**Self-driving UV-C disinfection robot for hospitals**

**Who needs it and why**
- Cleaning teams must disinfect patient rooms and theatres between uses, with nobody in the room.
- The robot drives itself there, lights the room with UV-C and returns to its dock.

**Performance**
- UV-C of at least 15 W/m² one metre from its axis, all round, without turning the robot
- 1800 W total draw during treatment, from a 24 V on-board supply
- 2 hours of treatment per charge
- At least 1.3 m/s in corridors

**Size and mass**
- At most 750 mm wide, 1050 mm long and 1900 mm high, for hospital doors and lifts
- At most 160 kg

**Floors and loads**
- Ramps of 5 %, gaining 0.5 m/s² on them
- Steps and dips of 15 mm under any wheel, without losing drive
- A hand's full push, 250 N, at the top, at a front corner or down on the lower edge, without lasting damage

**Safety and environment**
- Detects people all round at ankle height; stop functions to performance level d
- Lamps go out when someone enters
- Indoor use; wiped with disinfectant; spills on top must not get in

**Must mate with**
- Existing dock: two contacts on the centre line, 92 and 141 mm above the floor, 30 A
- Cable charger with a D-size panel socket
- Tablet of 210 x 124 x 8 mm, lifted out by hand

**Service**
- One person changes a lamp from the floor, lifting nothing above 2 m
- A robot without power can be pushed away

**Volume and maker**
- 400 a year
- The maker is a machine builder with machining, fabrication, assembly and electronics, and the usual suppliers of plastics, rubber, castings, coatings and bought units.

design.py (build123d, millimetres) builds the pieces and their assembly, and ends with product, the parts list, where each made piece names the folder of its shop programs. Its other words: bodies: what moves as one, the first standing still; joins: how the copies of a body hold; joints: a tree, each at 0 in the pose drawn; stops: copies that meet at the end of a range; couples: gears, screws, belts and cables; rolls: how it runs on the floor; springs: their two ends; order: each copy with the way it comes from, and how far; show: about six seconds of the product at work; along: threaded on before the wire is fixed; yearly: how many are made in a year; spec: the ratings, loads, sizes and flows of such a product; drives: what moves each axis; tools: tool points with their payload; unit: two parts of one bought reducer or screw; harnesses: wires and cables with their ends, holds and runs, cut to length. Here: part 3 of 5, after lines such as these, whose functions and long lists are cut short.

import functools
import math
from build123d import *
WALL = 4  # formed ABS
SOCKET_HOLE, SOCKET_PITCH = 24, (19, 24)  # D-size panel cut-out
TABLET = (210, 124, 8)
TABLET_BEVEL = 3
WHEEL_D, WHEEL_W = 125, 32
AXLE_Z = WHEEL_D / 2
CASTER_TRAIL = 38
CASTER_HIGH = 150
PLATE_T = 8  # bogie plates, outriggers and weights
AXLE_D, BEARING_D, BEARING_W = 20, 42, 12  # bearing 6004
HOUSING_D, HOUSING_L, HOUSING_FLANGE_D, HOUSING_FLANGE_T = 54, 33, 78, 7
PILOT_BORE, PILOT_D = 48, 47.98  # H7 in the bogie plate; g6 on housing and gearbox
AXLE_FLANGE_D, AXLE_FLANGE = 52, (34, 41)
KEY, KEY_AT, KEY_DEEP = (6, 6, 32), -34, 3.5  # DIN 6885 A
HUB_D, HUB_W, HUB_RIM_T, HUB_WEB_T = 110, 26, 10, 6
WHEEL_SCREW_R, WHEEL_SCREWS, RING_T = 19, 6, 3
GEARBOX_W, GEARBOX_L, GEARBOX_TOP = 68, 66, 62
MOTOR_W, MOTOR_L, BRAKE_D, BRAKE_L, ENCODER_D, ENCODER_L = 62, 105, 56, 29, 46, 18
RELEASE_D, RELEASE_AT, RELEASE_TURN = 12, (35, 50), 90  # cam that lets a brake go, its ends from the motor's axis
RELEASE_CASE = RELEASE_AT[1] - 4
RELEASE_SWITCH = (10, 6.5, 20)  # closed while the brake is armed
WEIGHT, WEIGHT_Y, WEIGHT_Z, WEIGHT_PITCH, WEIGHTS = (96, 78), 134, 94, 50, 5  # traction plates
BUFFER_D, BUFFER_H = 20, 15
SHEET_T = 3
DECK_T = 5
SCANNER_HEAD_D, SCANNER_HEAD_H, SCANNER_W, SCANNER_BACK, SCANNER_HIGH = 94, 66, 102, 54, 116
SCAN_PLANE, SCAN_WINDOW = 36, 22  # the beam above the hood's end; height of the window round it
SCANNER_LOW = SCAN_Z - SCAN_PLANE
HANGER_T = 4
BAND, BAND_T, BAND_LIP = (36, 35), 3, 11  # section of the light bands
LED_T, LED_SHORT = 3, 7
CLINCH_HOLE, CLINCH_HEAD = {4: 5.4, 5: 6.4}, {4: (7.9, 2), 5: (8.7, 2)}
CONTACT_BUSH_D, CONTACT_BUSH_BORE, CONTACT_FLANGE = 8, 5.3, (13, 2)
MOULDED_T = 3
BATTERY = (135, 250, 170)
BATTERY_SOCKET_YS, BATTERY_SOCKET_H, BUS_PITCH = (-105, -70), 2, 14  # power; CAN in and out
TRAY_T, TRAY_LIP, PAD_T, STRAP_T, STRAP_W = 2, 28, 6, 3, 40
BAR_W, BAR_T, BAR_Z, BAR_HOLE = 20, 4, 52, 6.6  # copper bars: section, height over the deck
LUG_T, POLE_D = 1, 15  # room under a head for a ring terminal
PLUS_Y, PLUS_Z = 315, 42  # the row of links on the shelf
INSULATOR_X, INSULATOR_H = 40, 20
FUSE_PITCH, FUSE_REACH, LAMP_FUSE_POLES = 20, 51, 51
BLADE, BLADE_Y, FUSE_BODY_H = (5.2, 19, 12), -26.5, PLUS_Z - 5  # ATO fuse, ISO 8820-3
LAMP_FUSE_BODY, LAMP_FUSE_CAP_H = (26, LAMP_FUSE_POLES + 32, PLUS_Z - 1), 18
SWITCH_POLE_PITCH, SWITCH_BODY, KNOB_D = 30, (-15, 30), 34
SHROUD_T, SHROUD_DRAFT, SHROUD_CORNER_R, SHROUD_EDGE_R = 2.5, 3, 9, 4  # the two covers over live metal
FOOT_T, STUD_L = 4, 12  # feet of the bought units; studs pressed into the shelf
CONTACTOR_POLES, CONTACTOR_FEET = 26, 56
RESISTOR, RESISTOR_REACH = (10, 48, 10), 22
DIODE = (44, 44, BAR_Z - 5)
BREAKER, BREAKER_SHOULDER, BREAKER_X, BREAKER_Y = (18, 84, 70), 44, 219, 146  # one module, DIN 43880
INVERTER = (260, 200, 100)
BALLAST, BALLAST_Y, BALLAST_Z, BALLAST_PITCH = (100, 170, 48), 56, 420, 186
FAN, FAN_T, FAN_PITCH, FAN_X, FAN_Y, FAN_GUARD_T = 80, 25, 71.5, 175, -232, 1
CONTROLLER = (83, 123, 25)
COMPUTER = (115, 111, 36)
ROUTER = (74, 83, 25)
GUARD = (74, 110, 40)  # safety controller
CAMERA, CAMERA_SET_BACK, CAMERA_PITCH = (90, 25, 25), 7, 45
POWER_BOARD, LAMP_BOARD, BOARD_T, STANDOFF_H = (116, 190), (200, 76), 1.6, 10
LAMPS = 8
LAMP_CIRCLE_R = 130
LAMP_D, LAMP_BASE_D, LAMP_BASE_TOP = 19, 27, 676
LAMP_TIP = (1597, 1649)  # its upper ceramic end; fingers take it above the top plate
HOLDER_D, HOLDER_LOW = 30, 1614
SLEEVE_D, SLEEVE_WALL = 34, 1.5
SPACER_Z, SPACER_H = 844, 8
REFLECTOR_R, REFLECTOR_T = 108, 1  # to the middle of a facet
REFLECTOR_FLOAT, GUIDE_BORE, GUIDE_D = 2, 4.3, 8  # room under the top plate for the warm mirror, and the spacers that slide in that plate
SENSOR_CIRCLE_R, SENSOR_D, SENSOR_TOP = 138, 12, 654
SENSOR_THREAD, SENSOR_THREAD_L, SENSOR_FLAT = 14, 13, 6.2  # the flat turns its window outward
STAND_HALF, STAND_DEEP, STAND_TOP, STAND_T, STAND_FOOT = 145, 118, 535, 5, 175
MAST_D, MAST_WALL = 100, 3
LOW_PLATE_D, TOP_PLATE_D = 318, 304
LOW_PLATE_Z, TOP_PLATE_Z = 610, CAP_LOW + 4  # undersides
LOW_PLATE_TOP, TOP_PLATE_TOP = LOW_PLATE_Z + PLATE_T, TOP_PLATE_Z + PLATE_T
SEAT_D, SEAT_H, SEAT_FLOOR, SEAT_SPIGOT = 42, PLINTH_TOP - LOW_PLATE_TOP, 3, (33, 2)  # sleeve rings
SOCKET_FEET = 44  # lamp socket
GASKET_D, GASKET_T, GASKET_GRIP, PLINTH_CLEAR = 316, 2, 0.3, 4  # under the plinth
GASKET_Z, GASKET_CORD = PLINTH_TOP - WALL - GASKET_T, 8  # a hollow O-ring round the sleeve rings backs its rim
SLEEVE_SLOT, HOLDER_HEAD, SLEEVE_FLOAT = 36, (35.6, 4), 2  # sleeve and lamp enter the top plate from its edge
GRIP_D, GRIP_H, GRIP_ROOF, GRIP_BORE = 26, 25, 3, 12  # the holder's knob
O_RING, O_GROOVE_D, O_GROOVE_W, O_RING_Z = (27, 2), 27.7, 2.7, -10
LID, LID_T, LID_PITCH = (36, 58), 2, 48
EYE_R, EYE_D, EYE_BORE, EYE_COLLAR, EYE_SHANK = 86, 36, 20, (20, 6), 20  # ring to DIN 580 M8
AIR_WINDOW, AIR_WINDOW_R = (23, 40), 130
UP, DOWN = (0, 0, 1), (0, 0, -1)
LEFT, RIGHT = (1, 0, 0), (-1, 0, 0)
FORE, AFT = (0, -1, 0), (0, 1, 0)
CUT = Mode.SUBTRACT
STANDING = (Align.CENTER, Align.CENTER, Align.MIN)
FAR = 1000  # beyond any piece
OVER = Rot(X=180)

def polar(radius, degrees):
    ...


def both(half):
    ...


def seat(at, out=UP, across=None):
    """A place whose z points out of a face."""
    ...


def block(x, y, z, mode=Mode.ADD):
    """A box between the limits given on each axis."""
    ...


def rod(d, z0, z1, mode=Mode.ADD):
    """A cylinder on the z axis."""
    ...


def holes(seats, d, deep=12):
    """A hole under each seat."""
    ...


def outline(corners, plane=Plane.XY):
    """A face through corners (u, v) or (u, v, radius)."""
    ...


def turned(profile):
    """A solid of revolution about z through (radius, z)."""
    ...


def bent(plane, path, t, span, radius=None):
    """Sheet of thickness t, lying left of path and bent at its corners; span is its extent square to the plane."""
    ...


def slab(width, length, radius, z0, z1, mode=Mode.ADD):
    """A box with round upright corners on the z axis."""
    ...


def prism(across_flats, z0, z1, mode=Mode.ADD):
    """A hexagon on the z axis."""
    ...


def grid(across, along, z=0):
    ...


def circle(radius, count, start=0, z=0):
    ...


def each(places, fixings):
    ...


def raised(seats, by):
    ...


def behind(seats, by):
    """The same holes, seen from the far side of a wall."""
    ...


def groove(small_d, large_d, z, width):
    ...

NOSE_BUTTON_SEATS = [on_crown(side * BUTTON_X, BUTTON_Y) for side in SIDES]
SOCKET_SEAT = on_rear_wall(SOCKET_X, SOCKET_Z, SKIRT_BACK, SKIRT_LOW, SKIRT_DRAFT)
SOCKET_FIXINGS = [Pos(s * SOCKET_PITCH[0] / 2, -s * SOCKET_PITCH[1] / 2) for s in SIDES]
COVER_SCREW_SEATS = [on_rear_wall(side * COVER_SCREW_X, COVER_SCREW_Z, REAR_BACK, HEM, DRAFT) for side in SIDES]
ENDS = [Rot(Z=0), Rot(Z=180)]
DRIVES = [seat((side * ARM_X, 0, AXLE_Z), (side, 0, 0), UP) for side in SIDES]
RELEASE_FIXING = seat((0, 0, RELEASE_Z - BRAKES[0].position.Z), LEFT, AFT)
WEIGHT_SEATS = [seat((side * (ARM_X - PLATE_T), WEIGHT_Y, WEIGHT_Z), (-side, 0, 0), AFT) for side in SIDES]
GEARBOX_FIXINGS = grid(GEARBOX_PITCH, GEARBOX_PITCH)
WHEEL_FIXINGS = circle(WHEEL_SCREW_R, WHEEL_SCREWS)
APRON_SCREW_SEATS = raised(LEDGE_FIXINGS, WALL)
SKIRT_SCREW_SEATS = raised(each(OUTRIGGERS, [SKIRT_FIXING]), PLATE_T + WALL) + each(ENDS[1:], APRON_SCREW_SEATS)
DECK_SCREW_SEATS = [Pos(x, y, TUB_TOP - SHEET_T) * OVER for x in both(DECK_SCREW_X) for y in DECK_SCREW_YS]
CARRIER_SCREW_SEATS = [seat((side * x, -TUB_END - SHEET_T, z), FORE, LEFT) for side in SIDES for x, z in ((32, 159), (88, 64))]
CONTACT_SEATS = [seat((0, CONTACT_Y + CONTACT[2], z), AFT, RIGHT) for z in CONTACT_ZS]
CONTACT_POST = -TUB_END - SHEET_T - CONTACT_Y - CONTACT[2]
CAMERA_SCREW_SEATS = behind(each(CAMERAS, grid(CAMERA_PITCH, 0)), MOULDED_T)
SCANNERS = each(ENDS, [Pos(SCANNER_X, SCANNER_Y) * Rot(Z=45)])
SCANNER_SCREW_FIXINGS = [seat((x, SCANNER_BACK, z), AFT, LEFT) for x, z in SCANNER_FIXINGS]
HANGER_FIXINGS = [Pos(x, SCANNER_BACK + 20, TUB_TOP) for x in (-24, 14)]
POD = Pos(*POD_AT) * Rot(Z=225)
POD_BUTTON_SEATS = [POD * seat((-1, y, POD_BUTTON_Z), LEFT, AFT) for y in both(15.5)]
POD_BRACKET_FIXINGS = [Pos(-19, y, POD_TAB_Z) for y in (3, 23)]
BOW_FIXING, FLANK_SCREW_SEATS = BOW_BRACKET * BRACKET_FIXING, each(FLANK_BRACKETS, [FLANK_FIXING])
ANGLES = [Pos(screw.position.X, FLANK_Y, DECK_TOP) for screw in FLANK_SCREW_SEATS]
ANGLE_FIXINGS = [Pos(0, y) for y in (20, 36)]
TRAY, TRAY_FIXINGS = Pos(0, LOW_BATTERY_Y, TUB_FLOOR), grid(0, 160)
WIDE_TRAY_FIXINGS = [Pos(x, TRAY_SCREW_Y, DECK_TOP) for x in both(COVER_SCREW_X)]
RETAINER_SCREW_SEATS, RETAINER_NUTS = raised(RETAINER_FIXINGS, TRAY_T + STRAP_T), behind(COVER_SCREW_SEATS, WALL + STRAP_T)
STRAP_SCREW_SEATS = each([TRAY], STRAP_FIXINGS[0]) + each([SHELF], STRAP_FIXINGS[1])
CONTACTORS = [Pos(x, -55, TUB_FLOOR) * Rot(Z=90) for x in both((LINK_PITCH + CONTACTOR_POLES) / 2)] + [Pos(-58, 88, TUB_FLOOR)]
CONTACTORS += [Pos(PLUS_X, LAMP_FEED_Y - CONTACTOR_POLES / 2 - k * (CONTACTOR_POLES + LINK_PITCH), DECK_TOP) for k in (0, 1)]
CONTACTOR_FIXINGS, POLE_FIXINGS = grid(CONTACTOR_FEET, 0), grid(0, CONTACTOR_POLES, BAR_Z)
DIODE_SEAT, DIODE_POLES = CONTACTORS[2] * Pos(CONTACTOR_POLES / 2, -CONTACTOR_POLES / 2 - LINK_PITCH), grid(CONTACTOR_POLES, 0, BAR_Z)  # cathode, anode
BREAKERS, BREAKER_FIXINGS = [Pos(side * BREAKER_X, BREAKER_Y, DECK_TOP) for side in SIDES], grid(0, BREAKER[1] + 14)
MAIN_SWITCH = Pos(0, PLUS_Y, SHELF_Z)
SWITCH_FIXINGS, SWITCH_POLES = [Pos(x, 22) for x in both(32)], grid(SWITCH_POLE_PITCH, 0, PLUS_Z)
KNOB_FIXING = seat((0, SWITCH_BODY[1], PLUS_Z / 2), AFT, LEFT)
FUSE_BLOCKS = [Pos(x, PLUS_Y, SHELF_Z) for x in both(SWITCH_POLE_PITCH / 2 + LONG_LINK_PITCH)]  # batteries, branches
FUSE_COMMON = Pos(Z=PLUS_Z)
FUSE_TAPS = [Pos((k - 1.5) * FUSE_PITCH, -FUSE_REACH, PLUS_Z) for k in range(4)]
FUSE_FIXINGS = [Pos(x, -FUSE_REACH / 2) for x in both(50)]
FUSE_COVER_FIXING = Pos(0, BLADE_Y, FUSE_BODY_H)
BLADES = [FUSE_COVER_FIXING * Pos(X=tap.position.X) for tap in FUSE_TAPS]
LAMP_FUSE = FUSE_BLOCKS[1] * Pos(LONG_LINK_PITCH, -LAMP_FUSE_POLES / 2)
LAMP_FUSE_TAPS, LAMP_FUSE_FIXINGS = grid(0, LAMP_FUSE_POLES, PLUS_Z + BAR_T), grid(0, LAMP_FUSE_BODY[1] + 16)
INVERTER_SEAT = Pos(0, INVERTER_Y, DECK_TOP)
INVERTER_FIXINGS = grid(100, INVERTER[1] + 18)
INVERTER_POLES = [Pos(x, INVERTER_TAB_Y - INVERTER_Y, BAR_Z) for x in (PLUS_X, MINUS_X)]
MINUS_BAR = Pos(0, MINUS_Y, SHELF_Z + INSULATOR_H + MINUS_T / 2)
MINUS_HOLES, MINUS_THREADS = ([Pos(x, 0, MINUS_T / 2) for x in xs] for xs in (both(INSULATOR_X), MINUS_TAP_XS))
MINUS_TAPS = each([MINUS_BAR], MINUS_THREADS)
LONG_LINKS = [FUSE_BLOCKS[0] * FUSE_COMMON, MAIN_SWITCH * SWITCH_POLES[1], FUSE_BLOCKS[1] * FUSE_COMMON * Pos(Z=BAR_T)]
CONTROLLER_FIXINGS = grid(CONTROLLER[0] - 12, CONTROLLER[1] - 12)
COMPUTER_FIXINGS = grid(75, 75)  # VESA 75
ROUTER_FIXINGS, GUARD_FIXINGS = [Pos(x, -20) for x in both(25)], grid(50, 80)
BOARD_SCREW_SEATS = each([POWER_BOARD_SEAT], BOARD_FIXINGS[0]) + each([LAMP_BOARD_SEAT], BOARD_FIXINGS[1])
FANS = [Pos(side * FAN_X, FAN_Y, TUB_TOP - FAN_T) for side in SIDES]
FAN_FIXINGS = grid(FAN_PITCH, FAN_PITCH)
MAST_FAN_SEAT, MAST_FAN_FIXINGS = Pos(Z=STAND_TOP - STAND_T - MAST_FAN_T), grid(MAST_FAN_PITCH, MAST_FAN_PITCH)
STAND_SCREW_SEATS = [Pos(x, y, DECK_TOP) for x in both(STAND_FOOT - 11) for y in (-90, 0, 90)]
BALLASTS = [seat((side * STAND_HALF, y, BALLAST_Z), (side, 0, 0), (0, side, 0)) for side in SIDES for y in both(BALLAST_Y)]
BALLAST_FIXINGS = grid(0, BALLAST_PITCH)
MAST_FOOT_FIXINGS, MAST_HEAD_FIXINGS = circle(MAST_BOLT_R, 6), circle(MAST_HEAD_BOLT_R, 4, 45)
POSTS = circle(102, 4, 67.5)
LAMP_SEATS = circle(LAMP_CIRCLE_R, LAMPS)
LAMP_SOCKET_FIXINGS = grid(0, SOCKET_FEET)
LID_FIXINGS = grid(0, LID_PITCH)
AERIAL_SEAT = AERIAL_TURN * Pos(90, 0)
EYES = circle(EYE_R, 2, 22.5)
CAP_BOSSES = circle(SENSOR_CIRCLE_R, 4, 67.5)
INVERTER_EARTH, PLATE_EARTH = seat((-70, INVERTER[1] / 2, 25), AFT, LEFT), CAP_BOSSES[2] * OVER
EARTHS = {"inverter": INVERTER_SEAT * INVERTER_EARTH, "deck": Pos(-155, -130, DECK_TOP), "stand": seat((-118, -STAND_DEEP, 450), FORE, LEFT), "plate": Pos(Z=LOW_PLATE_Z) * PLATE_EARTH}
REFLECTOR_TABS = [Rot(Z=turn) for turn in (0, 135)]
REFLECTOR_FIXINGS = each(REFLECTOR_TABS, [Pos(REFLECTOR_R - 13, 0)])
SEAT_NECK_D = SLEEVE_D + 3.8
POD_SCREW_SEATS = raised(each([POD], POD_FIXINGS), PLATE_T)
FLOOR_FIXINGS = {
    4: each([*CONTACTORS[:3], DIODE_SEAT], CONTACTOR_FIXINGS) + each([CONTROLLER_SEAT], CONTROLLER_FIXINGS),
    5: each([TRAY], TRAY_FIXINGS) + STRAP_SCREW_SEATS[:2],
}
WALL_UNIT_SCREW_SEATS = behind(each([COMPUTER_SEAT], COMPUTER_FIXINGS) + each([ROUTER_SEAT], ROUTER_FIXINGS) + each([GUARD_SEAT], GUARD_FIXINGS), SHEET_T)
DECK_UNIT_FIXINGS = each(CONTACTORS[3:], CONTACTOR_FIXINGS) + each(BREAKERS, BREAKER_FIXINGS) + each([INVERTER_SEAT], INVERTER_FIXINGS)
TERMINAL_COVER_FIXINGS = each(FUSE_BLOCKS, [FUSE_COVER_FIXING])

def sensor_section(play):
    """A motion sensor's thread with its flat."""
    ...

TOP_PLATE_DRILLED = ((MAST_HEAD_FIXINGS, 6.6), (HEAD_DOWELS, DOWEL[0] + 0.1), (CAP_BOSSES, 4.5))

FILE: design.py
def make_top_lamp_plate():
    """Stays on the mast when a lamp is changed: lamp and sleeve leave sideways by their slot. The reflector's spacers slide in wide holes, so that it neither squeezes nor twists the mirror."""
    with BuildPart() as plate:
        rod(TOP_PLATE_D, 0, PLATE_T)
        rod(MAST_D - 2 * MAST_WALL, 0, PLATE_T, CUT)
        with Locations(*circle(AIR_WINDOW_R, 4, 22.5)):
            slab(*AIR_WINDOW, 5, 0, PLATE_T, CUT)
        with BuildSketch():
            with PolarLocations(LAMP_CIRCLE_R + SLEEVE_SLOT / 2, LAMPS):
                SlotCenterToCenter(SLEEVE_SLOT, SLEEVE_SLOT)
        extrude(amount=PLATE_T, mode=CUT)
        fillet(plate.edges().filter_by(Axis.Z).filter_by(lambda edge: edge.center().length > TOP_PLATE_D / 2 - 1), 4)
        for seats, d in ((EYES, 9), ([AERIAL_SEAT], 12.2), (each(ENDS, REFLECTOR_FIXINGS), GUIDE_D + 1), (each(LAMP_SEATS, LID_FIXINGS), 4), *TOP_PLATE_DRILLED):
            holes(raised(seats, PLATE_T), d)
    return plate.part


HOLDER_L, HOLDER_BORE = TOP_PLATE_TOP - HOLDER_LOW, LAMP_D + 0.5
HOLDER_OUTSIDE = [(HOLDER_D / 2 - 1, -HOLDER_L), (HOLDER_D / 2, 2 - HOLDER_L), (HOLDER_D / 2, -HOLDER_HEAD[1]), (HOLDER_HEAD[0] / 2 - 0.8, -HOLDER_HEAD[1]), (HOLDER_HEAD[0] / 2, 0.8 - HOLDER_HEAD[1]), (HOLDER_HEAD[0] / 2, 0)]
HOLDER_GRIP = [(GRIP_D / 2 - 2, GRIP_H), (GRIP_D / 2, GRIP_H - 2), (GRIP_D / 2, 0)]
HOLDER_INSIDE = [(HOLDER_D / 2 - 2, -HOLDER_L), (HOLDER_BORE / 2, 4 - HOLDER_L), (HOLDER_BORE / 2, GRIP_H - GRIP_ROOF), (GRIP_BORE / 2, GRIP_H - GRIP_ROOF)]
FINGER_GROOVE_D, FINGER_GROOVE_ZS = GRIP_D - 2, (11, 17)


def make_lamp_holder():
    """Its O-ring centres the sleeve, its funnel and bore the lamp's tip; the knob by which it is pulled houses the spring."""
    with BuildPart() as holder:
        turned([*HOLDER_OUTSIDE, *HOLDER_GRIP[::-1], (GRIP_BORE / 2, GRIP_H), *HOLDER_INSIDE[::-1]])
        groove(O_GROOVE_D, SLEEVE_D, O_RING_Z - O_GROOVE_W / 2, O_GROOVE_W)
        for z in FINGER_GROOVE_ZS:
            groove(FINGER_GROOVE_D, SLEEVE_D, z, O_GROOVE_W)
    return holder.part


def make_lamp_lid():
    """Centres one holder in its slot and keeps it down"""
    with BuildPart() as lid:
        slab(*LID, 10, 0, LID_T)
        rod(GRIP_D + 0.4, 0, LID_T, CUT)
        holes(raised(LID_FIXINGS, LID_T), 4.5)
    return lid.part


REFLECTOR_L = TOP_PLATE_Z - REFLECTOR_FLOAT - LOW_PLATE_TOP


def make_reflector_half():
    """Four mirror facets, one behind each lamp, with screw tabs turned in at both ends."""
    step = 360 / LAMPS
    corners = [Vector(polar(REFLECTOR_R / math.cos(math.radians(step / 2)), step * (k - 0.5))) for k in range(LAMPS // 2 + 1)]
    for end, following in ((0, 1), (-1, -2)):
        corners[end] += (corners[following] - corners[end]).normalized() * 0.6  # seam to the other half
    with BuildPart() as reflector:
        bent(Plane.XY, [(c.X, c.Y) for c in corners], REFLECTOR_T, (3, REFLECTOR_L - 3), 1.5)
        for tab in REFLECTOR_TABS:
            bent(Plane(tab * Plane.XZ.location), [(REFLECTOR_R - 22, 0), (REFLECTOR_R, 0), (REFLECTOR_R, REFLECTOR_L), (REFLECTOR_R - 22, REFLECTOR_L)], REFLECTOR_T, both(14), 1.5)
        holes(raised(REFLECTOR_FIXINGS, REFLECTOR_L), CLINCH_HOLE[4], REFLECTOR_L + 1)
    return reflector.part


def make_sleeve_ring():
    """A soft cup for the foot of a quartz sleeve; it carries the nose's plinth and keeps it off the glass"""
    (spigot_d, spigot_h), bore, grip = SEAT_SPIGOT, LAMP_BASE_D / 2 + 0.5, SLEEVE_D / 2 - 0.4
    neck, ledge = SEAT_NECK_D / 2, SEAT_H - WALL - GASKET_T
    with BuildPart() as ring:
        outside = [(spigot_d / 2, -spigot_h), (spigot_d / 2, 0), (SEAT_D / 2, 0), (SEAT_D / 2, ledge), (neck, ledge), (neck - 0.5, SEAT_H)]
        turned(outside + [(SLEEVE_D / 2 + 0.2, SEAT_H), (grip, SEAT_H - 2), (grip, SEAT_FLOOR), (bore, SEAT_FLOOR), (bore, -spigot_h)])
    return ring.part


SPACER_D, SPACER_BORE, SPACER_SLIT = SLEEVE_D - 2 * SLEEVE_WALL - 1.5, LAMP_D - 0.1, 3
SPACER_NECK, SNAP_GROOVE_D, SNAP_WIRE, SNAP_Z = 26, 24, 2, 3.5  # seat for a snap ring DIN 7993 A 26


def make_lamp_spacer():
    """Slit, so that its snap ring keeps it shut on the lamp however the heat swells it."""
    with BuildPart() as spacer:
        rod(SPACER_NECK, 0, SPACER_H)
        chamfer(spacer.edges().sort_by(Axis.Z)[-1], 1)
        rod(SPACER_D, 0, SNAP_Z)
        rod(SPACER_BORE, 0, SPACER_H, CUT)
        groove(SNAP_GROOVE_D, SLEEVE_D, SNAP_Z, SNAP_WIRE)
        block((-SPACER_D, 0), both(SPACER_SLIT / 2), (0, SPACER_H), CUT)  # toward the reflector
    return spacer.part


SPRING_D, SPRING_WIRE, SPRING_L = 16, 1, TOP_PLATE_TOP + GRIP_H - GRIP_ROOF - LAMP_TIP[1]


def make_lamp_spring():
    with BuildPart() as spring:
        rod(SPRING_D, 0, SPRING_L)
        rod(SPRING_D - 2 * SPRING_WIRE, 0, SPRING_L, CUT)
    return spring.part


# ---------------------------------------------------------------- bought: casters
def make_caster_stem():
    with BuildPart() as stem:
        rod(36, -3, 0)
        rod(12, 0, 24)  # M12
        rod(20, -16, -3)  # inner race of the swivel
    return stem.part


def make_caster_fork():
    top = CASTER_HIGH - 3.1
    with BuildPart() as fork:
        side = [(-22, top - 3), (-22, 112, 22), (CASTER_TRAIL - 16, 98, 26), (CASTER_TRAIL - 16, AXLE_Z - 16, 15), (CASTER_TRAIL + 18, AXLE_Z - 16, 20), (CASTER_TRAIL + 30, 91, 35), (12, top - 3)]
        extrude(outline(side, Plane.YZ), 22, both=True)
        with Locations((0, 28.5)):
            slab(43, 100, 21, 0, top, Mode.INTERSECT)
        rod(42, 128, top)
        rod(20.1, CASTER_HIGH - 16.1, top, CUT)
        with Locations(Pos(0, CASTER_TRAIL, AXLE_Z) * Rot(Y=90)):
            Cylinder(WHEEL_D / 2 + 2, WHEEL_W + 1, mode=CUT)
            Cylinder(5, WHEEL_W + 2)
    return fork.part


def make_caster_wheel():
    half = WHEEL_W / 2
    with BuildPart() as wheel:
        side = [(5.04, half + 0.4), (24, half + 0.4), (25, half - 0.8), (43, half - 1.5), (44, half - 3), (45, half - 1.5), (52, half - 1.5)]
        turned([(r, -z) for r, z in side] + side[::-1])
    return wheel.part


def make_caster_tyre():
    half = WHEEL_W / 2 - 1
    with BuildPart() as tyre:
        turned([(52, -half), (WHEEL_D / 2, -half, 9), (WHEEL_D / 2, half, 9), (52, half)])
    return tyre.part


# ---------------------------------------------------------------- bought: gearmotor with brake and encoder
GEARBOX_MID = -PLATE_T - GEARBOX_L / 2


def make_gearbox_case():
    half = GEARBOX_W / 2
    with BuildPart() as case:
        extrude(outline([(-half, -half, 10), (GEARBOX_TOP, -half), (GEARBOX_TOP, half), (-half, half, 10)], Plane.XY.offset(-PLATE_T)), -GEARBOX_L)
        rod(PILOT_D, -PLATE_T, 3 - PLATE_T)
        rod(30.1, -PLATE_T - GEARBOX_L + 3, 0, CUT)
        rod(58, GEARBOX_MID - 19, GEARBOX_MID + 10, CUT)
        with Locations(seat((0, 0, GEARBOX_MID), LEFT, UP)):
            rod(18, 0, GEARBOX_TOP, CUT)
        holes(raised(GEARBOX_FIXINGS, -PLATE_T), 5, 14)
    return case.part


def make_gearbox_output():
    """Hollow shaft with the crown wheel; its teeth aren't drawn."""
    with BuildPart() as output:
        rod(30, -PLATE_T - GEARBOX_L + 3.1, -PLATE_T)
        rod(55, GEARBOX_MID - 18, GEARBOX_MID - 8.3)
        rod(AXLE_D, -FAR, 0, CUT)
        block((0, AXLE_D / 2 + 2.8), both(KEY[0] / 2), (-FAR, 0), CUT)
    return output.part


def make_motor_stator():
    with BuildPart() as stator:
        slab(MOTOR_W, MOTOR_W, 9, 0, MOTOR_L)
        block(both(16), (-MOTOR_W / 2 - 8, 0), (MOTOR_L - 34, MOTOR_L - 10))  # socket
        rod(33, 14, MOTOR_L - 14, CUT)
        rod(8.06, 0, MOTOR_L, CUT)
    return stator.part


def make_motor_rotor():
    with BuildPart() as rotor:
        rod(8, 17 - GEARBOX_TOP, MOTOR_L + BRAKE_L + ENCODER_L - 4)
        rod(16, 17 - GEARBOX_TOP, 31 - GEARBOX_TOP)  # pinion
        rod(32, 14.2, MOTOR_L - 14.2)
    return rotor.part


def make_brake_body():
    with BuildPart() as body:
        rod(BRAKE_D, 5.4, BRAKE_L)
        chamfer(body.edges().sort_by(Axis.Z)[-1], 0.6)
        groove(BRAKE_D - 4, BRAKE_D + 2, 8.5, 0.6)  # between armature and coil
        with PolarLocations(BRAKE_D / 2 - 4, 3, 90):
            rod(6, 0, 6)
        inner, outer, low = MOTOR_W / 2 + 1, RELEASE_CASE, RELEASE_FIXING.position.Z - 10
        extrude(outline([(0, 14), (inner, 14), (inner, low), (outer, low), (outer, 24, 6), (0, 24)], Plane.XZ), 10, both=True)  # case of the release cam
        with Locations(((inner + outer) / 2, 10 + RELEASE_SWITCH[1] / 2, RELEASE_FIXING.position.Z + 4)):
            Box(*RELEASE_SWITCH)
        rod(15, 0, BRAKE_L, CUT)
        with Locations(RELEASE_FIXING):
            rod(RELEASE_D + 0.1, RELEASE_AT[0], outer, CUT)
            rod(RELEASE_D + 4.2, RELEASE_AT[0], RELEASE_AT[0] + 3.1, CUT)
    return body.part


def make_brake_release():
    """A quarter turn with a 5 mm hex key opens the switch, then lifts the armature; the cam stays past centre."""
    with BuildPart() as cam:
        rod(RELEASE_D, *RELEASE_AT)
        rod(RELEASE_D + 4, RELEASE_AT[0], RELEASE_AT[0] + 3)
        prism(5, RELEASE_AT[1] - 7, RELEASE_AT[1], CUT)
    return cam.part


def make_brake_disc():
    with BuildPart() as disc:
        rod(40, 0.2, 5.2)
        rod(14, 0.2, 12)
        rod(8, 0, 12, CUT)
    return disc.part


def make_encoder_body():
    with BuildPart() as body:
        rod(ENCODER_D, 0, ENCODER_L)
        block(both(11), (-ENCODER_D / 2 - 6, 0), (0, ENCODER_L))
        rod(32, 0, ENCODER_L - 2, CUT)
    return body.part


def make_encoder_disc():
    with BuildPart() as disc:
        rod(28, 6, 7)
        rod(13, 6, 13)
        rod(8, 0, 13, CUT)
    return disc.part


# ---------------------------------------------------------------- bought: sensors and controls
def make_scanner_body():
    low = SCANNER_LOW + SCANNER_HEAD_H
    with BuildPart() as body:
        half = SCANNER_W / 2
        extrude(outline([(-half, -half, half - 1), (half, -half, half - 1), (half, SCANNER_BACK, 6), (-half, SCANNER_BACK, 6)], Plane.XY.offset(low)), SCANNER_LOW + SCANNER_HIGH - low)
        holes(SCANNER_SCREW_FIXINGS, 5, 10)
    return body.part


def make_scanner_head():
    """The optics hood; its conical window hangs in the gap."""
    radius, (low, high) = SCANNER_HEAD_D / 2, (SCAN_PLANE + z for z in both(SCAN_WINDOW / 2))
    with BuildPart() as head:
        turned([(0, 0), (radius, 0, 5), (radius, 14), (radius - 3, 15), (radius - 5, low), (radius - 11, high), (radius - 4, high + 2), (radius - 4, SCANNER_HEAD_H), (0, SCANNER_HEAD_H)])
    return head.part


def make_depth_camera():
    with BuildPart() as camera:
        slab(CAMERA[0], CAMERA[1], 12, 0, CAMERA[2])
        holes([Pos(x, 0, CAMERA[2]) for x in (-32, -17, 12, 33)], 8, 1)  # lenses and projector
        holes(behind(grid(CAMERA_PITCH, 0), 0), 3, 5)
    return camera.part


def make_motion_sensor():
    """It looks out at the room through a window in its side, with the lamps behind it."""
    high = SENSOR_TOP - LOW_PLATE_Z
    with BuildPart() as sensor:
        rod(SENSOR_D, 0, high)
        fillet(sensor.edges().sort_by(Axis.Z)[-1], 4)
        block((SENSOR_D / 2 - 1.5, SENSOR_D), both(SENSOR_D), (high - 13, high - 5), CUT)
        extrude(sensor_section(0), SENSOR_THREAD_L)
        prism(17, -8, 0)
    return sensor.part


SCREEN = (174, 106)


def make_tablet():
    with BuildPart() as tablet:
        slab(TABLET[0], TABLET[1], 11, 0, TABLET[2])
        chamfer(tablet.edges().group_by(Axis.Z)[0], TABLET_BEVEL)
        fillet(tablet.edges().group_by(Axis.Z)[-1], 1)
        slab(SCREEN[0] + 2, SCREEN[1] + 2, 2, TABLET[2] - 1, TABLET[2], CUT)
        holes([Pos(-SCREEN[0] / 2 - 9, 0, TABLET[2])], 9, 0.6)  # home key
        holes([Pos(SCREEN[0] / 2 + 9, -30, TABLET[2])], 4, 0.6)  # camera
    return tablet.part


def make_tablet_screen():
    with BuildPart() as screen:
        slab(*SCREEN, 1, TABLET[2] - 1, TABLET[2])
    return screen.part


def make_tablet_contacts():
    with BuildPart() as contacts:
        rod(12.1, -WALL, -0.5)
        with Locations(*grid(6, 0)):
            rod(3, -1, 0)
        rod(20, -WALL - 8, -WALL)
    return contacts.part


STOP_TRAVEL, LEGEND_T = 4, 1


def make_stop_body():
    with BuildPart() as body:
        rod(29.5, LEGEND_T, 7)
        rod(22, -16, LEGEND_T)
        rod(18.2, 0, 7, CUT)
    return body.part


def make_stop_head():
    with BuildPart() as head:
        turned([(0, STOP_TRAVEL), (9, STOP_TRAVEL), (9, 12), (14, 12), (15, 29, 5), (0, 30)])
    return head.part


def make_stop_contacts():
    with BuildPart() as contacts:
        slab(29, 29, 2, -22, -16.5)
        add(Pos(Z=-16.5) * tube(22, 28, 16.4 - WALL))
        with GridLocations(10, 0, 2, 1):
            slab(9.7, 34, 1, -47, -22)
    return contacts.part


BUTTON_TRAVEL = 2


def make_button_body():
    with BuildPart() as body:
        rod(26, 0, 2.2)
        chamfer(body.edges().sort_by(Axis.Z)[-1], 0.8)
        rod(22, -12, 0)
        rod(20, -24, -12)
        rod(20.2, -1 - BUTTON_TRAVEL, 3, CUT)
    return body.part


def make_button_cap():
    with BuildPart() as cap:
        rod(20, -1, 3.5)
        fillet(cap.edges().sort_by(Axis.Z)[-1], 1)
    return cap.part


def make_charge_socket():
    with BuildPart() as socket:
        slab(26, 31, 3.5, 0, 2.5)
        rod(SOCKET_HOLE - 0.4, -26, 0)
        groove(11, 20, -16, 20)
        holes(raised(SOCKET_FIXINGS, 2.5), 3.2, 3)
    return socket.part


SOCKET_PLATE_T = 4.5


def make_socket_plate():
    with BuildPart() as plate:
        slab(27, 31, 3.5, -WALL - SOCKET_PLATE_T, -WALL)
        rod(SOCKET_HOLE, -FAR, 0, CUT)
        holes(SOCKET_FIXINGS, 3)
    return plate.part


def make_aerial():
    with BuildPart() as aerial:
        turned([(0, -14), (6, -14), (6, 0), (25, 0), (24, 16, 6), (0, 16)])
    return aerial.part


def led_strip(length):
    with BuildPart() as strip:
        block((BAND_T, BAND_LIP), both(length / 2 - LED_SHORT), (BAND[1] - BAND_T - LED_T, BAND[1] - BAND_T))
    return strip.part


# ---------------------------------------------------------------- bought: supply
def terminals(seats, height):
    """Round posts, each tapped M6."""
    with Locations(*seats):
        rod(POLE_D, -height, 0)
    holes(seats, 6)


def make_battery():
    with BuildPart() as battery:
        slab(BATTERY[0], BATTERY[1], 8, 0, BATTERY[2])
        fillet(battery.edges().filter_by(Plane.XY), 4)
        for y in both(14):
            block(both(45), (y - 9, y + 9), (BATTERY[2] - 22, BATTERY[2]), CUT)
        block(both(45), both(14), (BATTERY[2] - 22, BATTERY[2] - 7), CUT)  # under the sunk handle
        block(both(45), (BATTERY[1] / 2 - 16, BATTERY[1] / 2), (BATTERY[2] - 70, BATTERY[2] - 45), CUT)
        block(both(45), (BATTERY[1] / 2 - 16, BATTERY[1] / 2 - 3), (BATTERY[2] - 45, BATTERY[2] - 33), CUT)  # pull grip
        with Locations(*[(0, y, BATTERY[2]) for y in BATTERY_SOCKET_YS]):
            slab(28, 16, 3, 0, BATTERY_SOCKET_H)
    return battery.part


def make_contactor():
    with BuildPart() as contactor:
        slab(CONTACTOR_FEET + 12, 24, 8, 0, 4)
        rod(44, 0, BAR_Z - 5)
        terminals(POLE_FIXINGS, 5)
        block((0, 24), both(7), (24, 38))  # socket for coil and mirror contact
        holes(raised(CONTACTOR_FIXINGS, 4), 4.5)
    return contactor.part


def feet(fixings):
    """A lug of the case under each screw or nut."""
    with Locations(*fixings):
        slab(20, 20, 6, 0, FOOT_T)
    holes(raised(fixings, FOOT_T), 4.5)


def make_dock_diode():
    with BuildPart() as diode:
        slab(CONTACTOR_FEET + 12, 24, 8, 0, FOOT_T)
        slab(*DIODE[:2], 3, 0, DIODE[2])
        with GridLocations(8, DIODE[1], 4, 2):
            block(both(2), both(6), (FOOT_T, DIODE[2]), CUT)  # cooling ribs
        terminals(DIODE_POLES, 5)
        holes(raised(CONTACTOR_FIXINGS, FOOT_T), 4.5)
    return diode.part


def make_mains_breaker():
    width, length, high = BREAKER
    with BuildPart() as breaker:
        block(both(width / 2), both(length / 2), (0, BREAKER_SHOULDER))
        block(both(width / 2), both(22.5), (0, high))
        block(both(5), (-12, -4), (high, high + 8))  # toggle
        block(both(4), (10, 16), (high, high + 2))  # test button
        holes(grid(width / 2, length - 18, BREAKER_SHOULDER), 6, 8)  # terminal screws
        feet(BREAKER_FIXINGS)
    return breaker.part

def make_fuse_block():
    with BuildPart() as fuses:
        with Locations((0, -FUSE_REACH / 2)):
            slab(4 * FUSE_PITCH + 2, FUSE_REACH + 20, 4, 0, FUSE_BODY_H)
        with Locations(*BLADES):
            Box(*BLADE, align=STANDING)
        terminals([*FUSE_TAPS, FUSE_COMMON], PLUS_Z - FUSE_BODY_H)
        holes([FUSE_COVER_FIXING], 4, 8)
        feet(FUSE_FIXINGS)
    return fuses.part


def make_lamp_fuse():
    with BuildPart() as fuse:
        slab(*LAMP_FUSE_BODY[:2], 4, 0, LAMP_FUSE_BODY[2])
        block(both(9), both(13), (0, PLUS_Z + 9))  # the MEGA link's body
        terminals(LAMP_FUSE_TAPS, 5)
        feet(LAMP_FUSE_FIXINGS)
    return fuse.part


def make_lamp_fuse_cap():
    """It clips on the holder; the clips aren't drawn"""
    width, length, low = LAMP_FUSE_BODY
    top, bar = low + LAMP_FUSE_CAP_H, LAMP_FUSE_TAPS[1].position
    with BuildPart() as cap:
        slab(width, length, 4, low, top)
        slab(width - 3, length - 3, 2.5, low, top - 1.5, CUT)
        block((-width, 0), [bar.Y + y for y in both(BAR_W / 2 + 1)], (low, bar.Z + BAR_T + 1), CUT)
        block(both(7), (-length, 0), (low, top - 1.5), CUT)
    return cap.part


def make_main_switch():
    with BuildPart() as switch:
        block(both(23), SWITCH_BODY, (0, PLUS_Z - 3))
        terminals(SWITCH_POLES, 3)
        feet(SWITCH_FIXINGS)
        with Locations(KNOB_FIXING):
            rod(10.1, -10, 0, CUT)
            rod(16.2, -10.1, -6.9, CUT)
    return switch.part


def make_main_switch_knob():
    """Drawn switched on; a padlock through its grip holds it off."""
    with BuildPart() as knob:
        rod(10, -10, 1)
        rod(16, -10, -7)
        rod(KNOB_D, 0.2, 5)
        slab(KNOB_D, 9, 4, 5, 20)
        holes([seat((10, 5, 13), AFT)], 6)
    return knob.part


def make_insulator():
    with BuildPart() as insulator:
        prism(19, 0, INSULATOR_H)
        holes([Pos(Z=INSULATOR_H)], 4, 7)
        holes([OVER], 4, 10)
    return insulator.part


def make_precharge_resistor():
    """Its two tabs are bolted straight on a contactor's poles."""
    with BuildPart() as resistor:
        with Locations((-RESISTOR_REACH, 0)):
            Box(*RESISTOR, align=STANDING)
        with Locations(*grid(0, CONTACTOR_POLES)):
            block((-RESISTOR_REACH, 0), both(6), (0, LUG_T))
            rod(12, 0, LUG_T)
            rod(BAR_HOLE, 0, LUG_T, CUT)
    return resistor.part


def make_inverter():
    width, length, high = INVERTER
    with BuildPart() as inverter:
        block(both(width / 2), both(length / 2), (2, high))  # on its base plate
        chamfer(inverter.edges().filter_by(Axis.Y).group_by(Axis.Z)[-1], 8)
        with GridLocations(16, 0, 14, 1):
            block(both(4), both(length / 2 - 8), (high - 8, high), CUT)  # cooling ribs
        slab(130, length + 32, 5, 0, 4)
        with Locations(*INVERTER_POLES):
            block(both(10), (-15, 10), (-14, 0))
        holes(INVERTER_POLES, 6)
        holes([INVERTER_EARTH], 4, 10)
        holes(raised(INVERTER_FIXINGS, 4), 4.5)
    return inverter.part


def make_ballast():
    with BuildPart() as ballast:
        Box(*BALLAST, align=STANDING)
        with GridLocations(12, 0, 7, 1):
            block(both(3), both(BALLAST[1] / 2), (BALLAST[2] - 5, BALLAST[2]), CUT)
        slab(60, BALLAST_PITCH + 14, 4, 0, 2)
        holes(raised(BALLAST_FIXINGS, 2), 4.5)
    return ballast.part


def fan_frame(size, t, fixings):
    with BuildPart() as frame:
        slab(size, size, 4, 0, t)
        rod(size - 3, 0, t, CUT)
        rod(32, t - 3, t)
        with PolarLocations(0, 2, 0, 180):
            block(both(size / 2 - 1), both(2), (t - 3, t))
        rod(3, 6, t)
        holes(raised(fixings, t), 4.3, t)
    return frame.part


def fan_rotor(size, t):
    blade = size / 2 - 18
    with BuildPart() as rotor:
        rod(32, 1, t - 3.2)
        with Locations(*each(circle(14 + blade / 2, 7, z=(t - 3) / 2), [Rot(X=40)])):
            Box(blade, 20, 1.2)
        rod(3.06, 5.9, t, CUT)
    return rotor.part


def make_fan_guard():
    with BuildPart() as guard:
        slab(FAN, FAN, 4, -FAN_GUARD_T, 0)
        for d in range(FAN - 4, 24, -14):
            groove(d - 11, d, -FAN_GUARD_T, FAN_GUARD_T)
        with PolarLocations(0, 2, 45, 180):
            block(both(FAN / 2), both(1.5), (-FAN_GUARD_T, 0))
        holes(FAN_FIXINGS, 4.5)
    return guard.part


def make_safety_controller():
    with BuildPart() as guard:
        slab(GUARD[0], GUARD[1], 3, 0, GUARD[2])
        holes(behind(GUARD_FIXINGS, 0), 4, 8)
    return guard.part


def make_motor_controller():
    with BuildPart() as controller:
        slab(CONTROLLER[0], CONTROLLER[1], 4, 0, 4)
        slab(CONTROLLER[0], CONTROLLER[1] - 24, 4, 4, CONTROLLER[2])
        holes(raised(CONTROLLER_FIXINGS, 4), 4.5)
    return controller.part


def make_computer():
    with BuildPart() as computer:
        slab(COMPUTER[0], COMPUTER[1], 6, 0, COMPUTER[2])
        with GridLocations(9, 0, 11, 1):
            block(both(2.5), both(COMPUTER[1] / 2), (COMPUTER[2] - 5, COMPUTER[2]), CUT)
        holes(behind(COMPUTER_FIXINGS, 0), 4, 8)
    return computer.part


def make_router():
    with BuildPart() as router:
        slab(ROUTER[0], ROUTER[1], 3, 0, ROUTER[2])
        holes(behind(ROUTER_FIXINGS, 0), 4, 8)
    return router.part


def make_grommet(d, panel, lip):
    radius, rim = d / 2, d / 2 + lip
    with BuildPart() as grommet:
        turned([(radius - 4, 2.5, 2), (radius - 4, -panel - 2.5, 2), (rim, -panel - 2), (rim, -panel), (radius, -panel), (radius, 0), (rim, 0), (rim, 2)])
    return grommet.part


def make_tie_mount():
    with BuildPart() as mount:
        slab(19, 19, 2, 0, 1.5)
        block(both(4.5), both(4), (0, 5))
        block(both(2.5), both(4), (1.5, 3.5), CUT)
    return mount.part


# ---------------------------------------------------------------- bought: lamps
LAMP_PINS = grid(7.9, 6.35)  # G10q


def make_lamp_base():
    with BuildPart() as base:
        rod(LAMP_BASE_D, 0, LAMP_BASE_TOP - LOW_PLATE_Z)
        chamfer(base.edges().filter_by(GeomType.CIRCLE), 1)
        with Locations(*LAMP_PINS):
            rod(2.4, -7.5, 0)
    return base.part


def make_lamp_tip():
    with BuildPart() as tip:
        rod(LAMP_D, 0, LAMP_TIP[1] - LAMP_TIP[0])
        rod(SPRING_D - 3, 0, LAMP_TIP[1] - LAMP_TIP[0] + 6)
    return tip.part


def make_snap_ring():
    with BuildPart() as ring:
        Torus((SNAP_GROOVE_D + SNAP_WIRE) / 2, SNAP_WIRE / 2)
        block((-SLEEVE_D, 0), both(SPACER_SLIT / 2), both(SNAP_WIRE), CUT)
    return ring.part


def make_lamp_socket():
    with BuildPart() as socket:
        slab(16, SOCKET_FEET + 10, 5, -4, 0)
        rod(30, -20, 0)
        holes(LAMP_PINS, 2.4, 8)
        with Locations(*behind(LAMP_PINS, 0)):
            Cone(2.7, 1.2, 1.5, align=STANDING, mode=CUT)  # lead-ins
        holes(LAMP_SOCKET_FIXINGS, 3.4)
    return socket.part


# ---------------------------------------------------------------- bought: standard parts
def tube(bore, d, length):
    with BuildPart() as ring:
        rod(d, 0, length)
        rod(bore, 0, length, CUT)
    return ring.part


def screw(name):
    """ISO 4762 cap, ISO 7380 button, ISO 10642 countersunk or a tapping screw, by its name."""
    kind, size = name.split()
    d, length = map(float, size.lstrip("M").split("x"))
    cap, button = {3: 2.75, 4: 3.5, 5: 4.25, 6: 5, 8: 6.5}.get(d), min(0.95 * d, 5.25)
    head = {
        "ISO4762": lambda: [(d / 2, 0), (cap, 0), (cap, 0.9 * d), (cap - 0.1 * d, d)],
        "ISO7380": lambda: [(d / 2, 0), (button, 0), (button, 0.08 * d), (0.75 * button, 0.55 * d, 0.5 * d), (0.4 * d, 0.55 * d)],
        "ISO10642": lambda: [(d / 2, -0.62 * d), (1.12 * d, 0)],
        "TAPPING": lambda: [(d / 2, 0), (button, 0), (button, 0.45 * d), (0.6 * d, 0.8 * d)],
    }[kind]()
    top = head[-1][1]
    with BuildPart() as part:
        turned([(0, -length), (0.4 * d, -length), (d / 2, 0.1 * d - length), *head, (0, top)])
        prism((0.8 if kind == "ISO4762" else 0.62) * d, top - 0.4 * d, top, CUT)
    return part.part


def nut(d, across_flats, high):
    with BuildPart() as part:
        prism(across_flats, 0, high)
        rod(d, 0, high, CUT)
    return part.part


def lock_nut(d, across_flats, hexagon, high):
    with BuildPart() as part:
        prism(across_flats, 0, hexagon)
        turned([(0, hexagon), (0.47 * across_flats, hexagon), (0.4 * across_flats, high), (0, high)])
        rod(d, 0, high, CUT)
    return part.part


def collar(bore, shank_d, shank_l, head_d, head_h):
    """A clinch nut or flanged bush."""
    with BuildPart() as part:
        rod(head_d, 0, head_h)
        rod(shank_d, -shank_l, 0)
        rod(bore, -shank_l, head_h, CUT)
    return part.part


def clinch_nut(size):
    return collar(size, CLINCH_HOLE[size], 0.9, *CLINCH_HEAD[size])


def circlip(bore, d, t):
    with BuildPart() as clip:
        add(tube(bore, d, t))
        block((0, d), both(2), (0, t), CUT)
    return clip.part


def make_key():
    with BuildPart() as key:
        with BuildSketch():
            SlotOverall(KEY[2], KEY[0])
        extrude(amount=KEY[1])
    return key.part


def make_buffer():
    with BuildPart() as buffer:
        rod(BUFFER_D, -BUFFER_H, 0)
        rod(6, 0, PLATE_T)
    return buffer.part


def dowel(d, length):
    """A plain pin, or a pressed-in stud."""
    with BuildPart() as part:
        rod(d, 0, length)
        chamfer(part.edges().filter_by(GeomType.CIRCLE), 0.1 * d)
    return part.part


def make_o_ring():
    with BuildPart() as ring:
        Torus(sum(O_RING) / 2, O_RING[1] / 2)
    return ring.part


def make_plinth_o_ring():
    """Hollow, and so soft that the nose's weight squeezes it; drawn solid"""
    with BuildPart() as ring:
        Torus(LAMP_CIRCLE_R + (SEAT_D + GASKET_CORD) / 2, GASKET_CORD / 2)
    return ring.part


def make_lifting_eye():
    with BuildPart() as eye:
        turned([(0, -EYE_SHANK), (4, -EYE_SHANK), (4, 0), (EYE_COLLAR[0] / 2, 0), (EYE_COLLAR[0] / 2, EYE_COLLAR[1] / 2), (2, EYE_COLLAR[1]), (0, EYE_COLLAR[1])])
        with Locations(Pos(Z=EYE_D / 2) * Rot(X=90)):
            Torus((EYE_D + EYE_BORE) / 4, (EYE_D - EYE_BORE) / 4)
    return eye.part


def make_cap_insert():
    with BuildPart() as insert:
        rod(5, -8, 0)
        rod(4, -8, 0, CUT)
    return insert.part


# ---------------------------------------------------------------- screws: standard name, and the face under each head
BUTTON_SEATS = NOSE_BUTTON_SEATS + POD_BUTTON_SEATS
BRACKET_NUTS = raised([BOW_FIXING], SHEET_T) + behind(FLANK_SCREW_SEATS, SHEET_T)
EARTH_NUTS = behind([EARTHS["stand"]], STAND_T)
BALLAST_NUTS = behind(each(BALLASTS, BALLAST_FIXINGS), STAND_T)
REFLECTOR_NUTS = each(each(ENDS, REFLECTOR_FIXINGS), [Pos(Z=LOW_PLATE_TOP + REFLECTOR_T), Pos(Z=TOP_PLATE_Z - REFLECTOR_FLOAT - REFLECTOR_T) * OVER])
POLES = each(CONTACTORS, POLE_FIXINGS)
INVERTER_TABS, LAMP_FUSE_ENDS = each([INVERTER_SEAT], INVERTER_POLES), each([LAMP_FUSE], LAMP_FUSE_TAPS)
CATHODE, ANODE = each([DIODE_SEAT], DIODE_POLES)
DRIVE_FEED = POLES[2] * Pos(Z=BAR_T + LUG_T)  # on the pole spacer and the resistor's tab
LUG_SEATS = [POLES[1], ANODE, POLES[5], POLES[7], INVERTER_TABS[1], *MINUS_TAPS]
PLUS_LUG_SEATS = [LAMP_FUSE_ENDS[0], *each(FUSE_BLOCKS, FUSE_TAPS)]
BAR_SEATS = [POLES[0], POLES[4], CATHODE, *raised([POLES[3], *POLES[8:]], LUG_T), POLES[6], INVERTER_TABS[0], LONG_LINKS[0], *each([MAIN_SWITCH], SWITCH_POLES), LAMP_FUSE_ENDS[1]]
GUIDE_L, GUIDES = REFLECTOR_FLOAT + PLATE_T, raised(each(ENDS, REFLECTOR_FIXINGS), TOP_PLATE_Z - REFLECTOR_FLOAT)
# Screws in metal have a dry locking patch, those on terminals a captive spring washer; neither is drawn
SCREWS = {
    "Gearbox screw": ("ISO4762 M5x25", raised(each(DRIVES, GEARBOX_FIXINGS), HOUSING_FLANGE_T)),
    "Wheel screw": ("ISO7380 M5x16", raised(each(DRIVES, WHEEL_FIXINGS), AXLE_FLANGE[1] + HUB_WEB_T + RING_T)),
    "Traction screw": ("ISO4762 M8x50", each(WEIGHT_SEATS, grid(WEIGHT_PITCH, 0, WEIGHTS * PLATE_T))),
    "Tray screw": ("ISO7380 M5x8", raised(each([TRAY], TRAY_FIXINGS) + WIDE_TRAY_FIXINGS, TRAY_T)),
    "Retainer screw": ("ISO4762 M5x10", RETAINER_SCREW_SEATS),
    "Strap screw": ("ISO4762 M5x8", raised(STRAP_SCREW_SEATS, STRAP_T)),
    "Floor unit screw": ("ISO4762 M4x10", raised(FLOOR_FIXINGS[4], 4)),
    "Wall unit screw": ("ISO7380 M4x8", WALL_UNIT_SCREW_SEATS),
    "Board screw": ("ISO4762 M3x6", raised(BOARD_SCREW_SEATS, BOARD_T)),
    "Camera screw": ("ISO7380 M3x6", CAMERA_SCREW_SEATS),
    "Contact screw": ("ISO4762 M5x35", raised(CONTACT_SEATS, CONTACT_POST + CONTACT_FLANGE[1] + LUG_T)),
    "Carrier screw": ("ISO7380 M3x8", raised(CARRIER_SCREW_SEATS, MOULDED_T)),
    "Pod screw": ("TAPPING 4.2x19", POD_SCREW_SEATS),
    "Pod bracket screw": ("ISO7380 M5x10", raised(each([POD], POD_BRACKET_FIXINGS), SHEET_T)),
    "Socket screw": ("ISO7380 M3x12", raised(each([SOCKET_SEAT], SOCKET_FIXINGS), 2.5)),
    "Skirt screw": ("ISO7380 M5x14", raised(SKIRT_SCREW_SEATS + APRON_SCREW_SEATS, BAND_T)),
    "Scanner screw": ("ISO7380 M5x10", raised(each(SCANNERS, SCANNER_SCREW_FIXINGS), HANGER_T)),
    "Hanger screw": ("ISO7380 M4x8", behind(each(SCANNERS, HANGER_FIXINGS), HANGER_T)),
    "Deck screw": ("ISO4762 M5x8", DECK_SCREW_SEATS),
    "Deck unit screw": ("ISO4762 M4x8", raised(DECK_UNIT_FIXINGS, 4)),
    "Fan screw": ("ISO4762 M4x30", behind(each(FANS, FAN_FIXINGS), FAN_GUARD_T)),
    "Mast fan screw": ("ISO4762 M4x50", behind(each([MAST_FAN_SEAT], MAST_FAN_FIXINGS), 0)),
    "Busbar screw": ("ISO4762 M6x12", raised(BAR_SEATS, BAR_T)),
    "Link screw": ("ISO4762 M6x16", raised([DRIVE_FEED], LUG_T) + raised(LONG_LINKS[2:], BAR_T)),
    "Insulator screw": ("ISO4762 M4x14", each([MINUS_BAR], MINUS_HOLES)),
    "Earth screw": ("ISO4762 M4x8", raised(EARTHS.values(), LUG_T)),
    "Lug screw": ("ISO4762 M6x10", raised(LUG_SEATS + PLUS_LUG_SEATS, LUG_T)),
    "Terminal cover screw": ("ISO7380 M4x8", raised(TERMINAL_COVER_FIXINGS, SHROUD_T)),
    "Stand screw": ("ISO4762 M5x10", raised(STAND_SCREW_SEATS, STAND_T)),
    "Ballast screw": ("ISO4762 M4x10", raised(each(BALLASTS, BALLAST_FIXINGS), 2)),
    "Mast screw": ("ISO4762 M8x20", behind(MAST_FOOT_FIXINGS, STAND_T - STAND_TOP)),
    "Post screw": ("ISO4762 M6x16", behind(POSTS, STAND_T - STAND_TOP)),
    "Plate screw": ("ISO4762 M6x20", raised(POSTS, LOW_PLATE_TOP)),
    "Lamp socket screw": ("ISO4762 M3x10", behind(each(LAMP_SEATS, LAMP_SOCKET_FIXINGS), 4 - LOW_PLATE_Z)),
    "Reflector screw": ("ISO7380 M4x16", behind(each(ENDS, REFLECTOR_FIXINGS), -LOW_PLATE_Z) + raised(GUIDES, GUIDE_L)),
    "Top plate screw": ("ISO4762 M6x16", raised(MAST_HEAD_FIXINGS, TOP_PLATE_TOP)),
    "Lid screw": ("ISO7380 M4x10", raised(each(LAMP_SEATS, LID_FIXINGS), TOP_PLATE_TOP + LID_T)),
    "Cap screw": ("ISO7380 M4x16", behind(CAP_BOSSES, -TOP_PLATE_Z)),
    "Cover screw": ("ISO7380 M5x10", COVER_SCREW_SEATS),
    "Angle screw": ("ISO7380 M5x10", raised(each(ANGLES, ANGLE_FIXINGS), HANGER_T)),
    "Bracket screw": ("ISO7380 M5x10", behind([BOW_FIXING], DECK_T) + raised(FLANK_SCREW_SEATS, HANGER_T)),
}


# ---------------------------------------------------------------- pieces
STEEL, STRONG_STEEL, SHEET_ALUMINIUM, ALUMINIUM = "mild steel S235", "structural steel S355", "aluminium 5052-H32", "aluminium 6061-T6"
PITCH = {3: 0.5, 4: 0.7, 5: 0.8, 6: 1, 8: 1.25, 12: 1.75}


def at(place, *point):
    return [round(v, 3) for v in (place * Pos(*point)).position]


def way(place, direction=UP):
    return [round(v, 5) for v in (place * Pos(direction)).position - place.position]


def made(material, finish, *names):
    return {name: {"folder": name.lower().replace(" ", "_"), "material": material, "finish": finish} for name in names}


def standard(size, *names):
    return {name: {"bought": size} for name in names}


def unit(what, *parts):
    """The parts of a bought unit, each (name, material, finish, grams) and its threads, if it has any."""
    return {name: {"bought": what, "material": material, "finish": finish, "grams": grams, "threads": sum(more, [])} for name, material, finish, grams, *more in parts}


def threads(seats, d, deep, male=False, pitch=None):
    return [{"male": male, "d": d, "pitch": pitch or PITCH[d], "from": at(s), "to": at(s, 0, 0, -deep)} for s in seats]


PIECES = {
    **made("ABS", "#f4f6f5 paint", "Nose cover", "Skirt", "Front skirt", "Cap"),
    **made("ABS", "#e9edee paint", "Rear cover"),
    **made("ABS", "black plastic", "Corner pod", "Camera carrier"),
    **made("ABS V0", "red plastic", "Terminal cover"),
    **made("ABS V0", "black plastic", "Busbar cover"),
    **made("PA12", "white plastic", "Cap boss"),
    **made("acrylic", "#4cf06e plastic", "Side light band", "Right side light band", "End light band"),
    **made(STEEL, "black paint", "Chassis floor", "Left chassis side", "Right chassis side", "End plate", "Tail ledge", "Outrigger", "Gusset", "Cross bar", "Pod arm"),
    **made(STEEL, "black paint", "Deck", "Scanner hanger", "Pod bracket", "Pivot boss", "Traction plate"),
    **made(STEEL, "zinc steel", "Wheel ring", "Battery tray", "Wide battery tray", "Battery retainer", "Battery strap", "Wide battery strap", "Deck angle"),
    **made(STRONG_STEEL, "black paint", "Pivot shaft", "Bogie plate", "Caster pad", "Tail plate", "Rocker pin", "Rocker beam", "Rocker block"),
    **made("steel C45", "blackened steel", "Drive axle"),
    **made(ALUMINIUM, "black anodised", "Wheel hub", "Bearing housing"),
    **made(ALUMINIUM, "aluminium", "Mast", "Mast foot", "Mast head", "Plate post", "Lower lamp plate", "Top lamp plate"),
    **made(SHEET_ALUMINIUM, "aluminium", "Tower stand", "Cover bracket", "Flank bracket", "Lamp lid"),
    **made(SHEET_ALUMINIUM, "polished aluminium", "Reflector half"),
    **made("copper", "tinned copper", "Link bar", "Long link bar", "Pole spacer", "Minus busbar", "Contact bush"),
    **made("copper", "nickel", "Dock contact"),
    **made("TPU", "#1f5fa8 plastic", "Drive tyre"),
    **made("foam", "black foam", "Battery pad", "Retainer pad", "Side pad", "Roof pad"),
    **made("rubber FKM", "#e9ebe8 rubber", "Sleeve ring", "Plinth gasket"),
    **made("PTFE", "white plastic", "Lamp spacer"),
    **made("PTFE", "#8f8c80 plastic", "Lamp holder"),
    **made("stainless steel 304", "stainless steel", "Lamp spring"),
    **made("FR4", "green", "Power board", "Lamp board"),
    **{name: {"bought": size} for name, (size, _) in SCREWS.items()},
    "Skirt screw": {"bought": SCREWS["Skirt screw"][0], "finish": "stainless steel"},
    **standard("CLINCH M4", "Floor nut", "Ballast nut", "Earth nut", "Reflector nut"),
    **standard("CLINCH M5", "Battery nut", "Ledge nut", "Retainer nut", "Bracket nut"),
    **standard("STANDOFF M3x10", "Standoff"),
    **standard("STUD M4x12", "Shelf stud"),
    **standard("ISO4032 M4", "Shelf nut"),
    **standard("ISO4032 M8", "Eye nut"),
    **unit("lifting eye bolt M8 x 20, 140 kg, steel C15E, zinc-plated", ("Lifting eye", "steel", "zinc steel", 50, threads([Pos()], 8, EYE_SHANK, True))),
    **standard("ISO2338 6x12", "Mast dowel"),
    **unit("O-ring 27 x 2, FKM", ("Holder O-ring", "rubber FKM", "black rubber", 0.5)),
    **unit("hollow O-ring 302 x 8, wall 1, silicone", ("Plinth O-ring", "silicone", "white rubber", 25)),
    **unit("aluminium round spacer M4 x 10, plain, outside 8", ("Reflector spacer", "aluminium", "aluminium", 1)),
    **standard("INSERT M4x8", "Cap insert"),
    **standard("ISO7040 M12", "Caster nut"),
    **standard("BEARING 6004", "Bearing outer ring", "Bearing inner ring"),
    **unit("flanged plain bush 20 x 23 x 16.5, flange 30, plastic", ("Pivot bush", "PA6", "dark grey plastic", 3)),
    **unit("shim ring 20 x 28 x 1, steel, DIN 988", ("Pivot shim", "steel", "steel", 2.4)),
    **unit("circlip DIN 471 20 x 1.2", *[(name, "spring steel", "blackened steel", 1.3) for name in ("Pivot circlip", "Axle circlip")]),
    **unit("flanged composite bush 30 x 34 x 16, flange 42", ("Rocker bush", "mild steel strip with sintered bronze and PTFE lining", "tin-plated steel", 31)),
    **unit("shim ring 30 x 42 x 1, steel, DIN 988", ("Rocker shim", "steel", "steel", 5.3)),
    **unit("circlip DIN 471 30 x 1.5", ("Rocker circlip", "spring steel", "blackened steel", 3.2)),
    **unit("circlip DIN 472 42 x 1.75", ("Bore circlip", "spring steel", "blackened steel", 5.4)),
    **unit("parallel key DIN6885 A 6 x 6 x 32, steel C45", ("Key", "steel", "steel", 9)),
    **unit("rubber stop buffer 20 x 15, one stud M6 x 8", ("Buffer", "rubber", "black rubber", 12, threads([Pos(Z=PLATE_T)], 6, PLATE_T, True))),
    **unit("rubber grommet for a 40 mm hole, 40 x 32, 3 mm panel", ("Grommet", "rubber", "black rubber", 6)),
    **unit("rubber grommet for a 20 mm hole, 20 x 12, 5 mm panel", ("Deck grommet", "rubber", "black rubber", 3)),
    **unit("self-adhesive cable tie mount 19 x 19", ("Tie mount", "PA6", "black plastic", 1)),

    **unit(
        "brushless servo motor 24 V 250 W 3450 rpm with hypoid gearbox 15:1, hollow shaft 20, spring brake 24 V 1 N m with hand release and its monitoring switch, encoder 1024 lines RS-422",
        ("Gearbox case", "aluminium", "aluminium", 1150, threads(raised(GEARBOX_FIXINGS, -PLATE_T), 5, 14)),
        ("Gearbox output", "steel", "steel", 320),
        ("Motor stator", "steel", "black paint", 1500),
        ("Motor rotor", "steel", "steel", 520),
        ("Brake body", "steel", "zinc steel", 460),
        ("Brake release", "steel", "blackened steel", 12),
        ("Brake disc", "steel", "blackened steel", 40),
        ("Encoder body", "PC", "black plastic", 35),
        ("Encoder disc", "aluminium", "aluminium", 4),
    ),
    **unit(
        "swivel castor 125 x 32, 150 high, stem M12, double ball race, 100 kg, non-marking",
        ("Caster stem", "steel", "zinc steel", 110, threads([Pos(Z=24)], 12, 24, True)),
        ("Caster fork", "PA6-GF30", "#737b80 plastic", 260),
        ("Caster wheel", "PA6", "#7f8f99 plastic", 290),
        ("Caster tyre", "TPU", "#4e5a61 rubber", 120),
    ),
    **unit("lithium NMC battery 24 V 50 Ah, 60 A, with protection circuit, inner fuse, thermistor and two CAN ports, XT90 socket", ("Battery", "ABS", "dark grey plastic", 7700)),
    **unit("DC contactor 100 A, coil 24 V 6 W, with mirror contact", ("Contactor", "PA6-GF30", "black plastic", 200, threads(POLE_FIXINGS, 6, 12))),
    **unit("fuse block with four ATO blade fuses 32 V up to 40 A, common bar 200 A", ("Fuse block", "PA6-GF30", "black plastic", 280, threads([*FUSE_TAPS, FUSE_COMMON], 6, 12), threads([FUSE_COVER_FIXING], 4, 8))),
    **unit("MEGA fuse 32 V 100 A in its holder, with a clip-on cap", ("Lamp fuse", "PA6-GF30", "black plastic", 130, threads(LAMP_FUSE_TAPS, 6, 12)), ("Lamp fuse cap", "PA6", "black plastic", 8)),
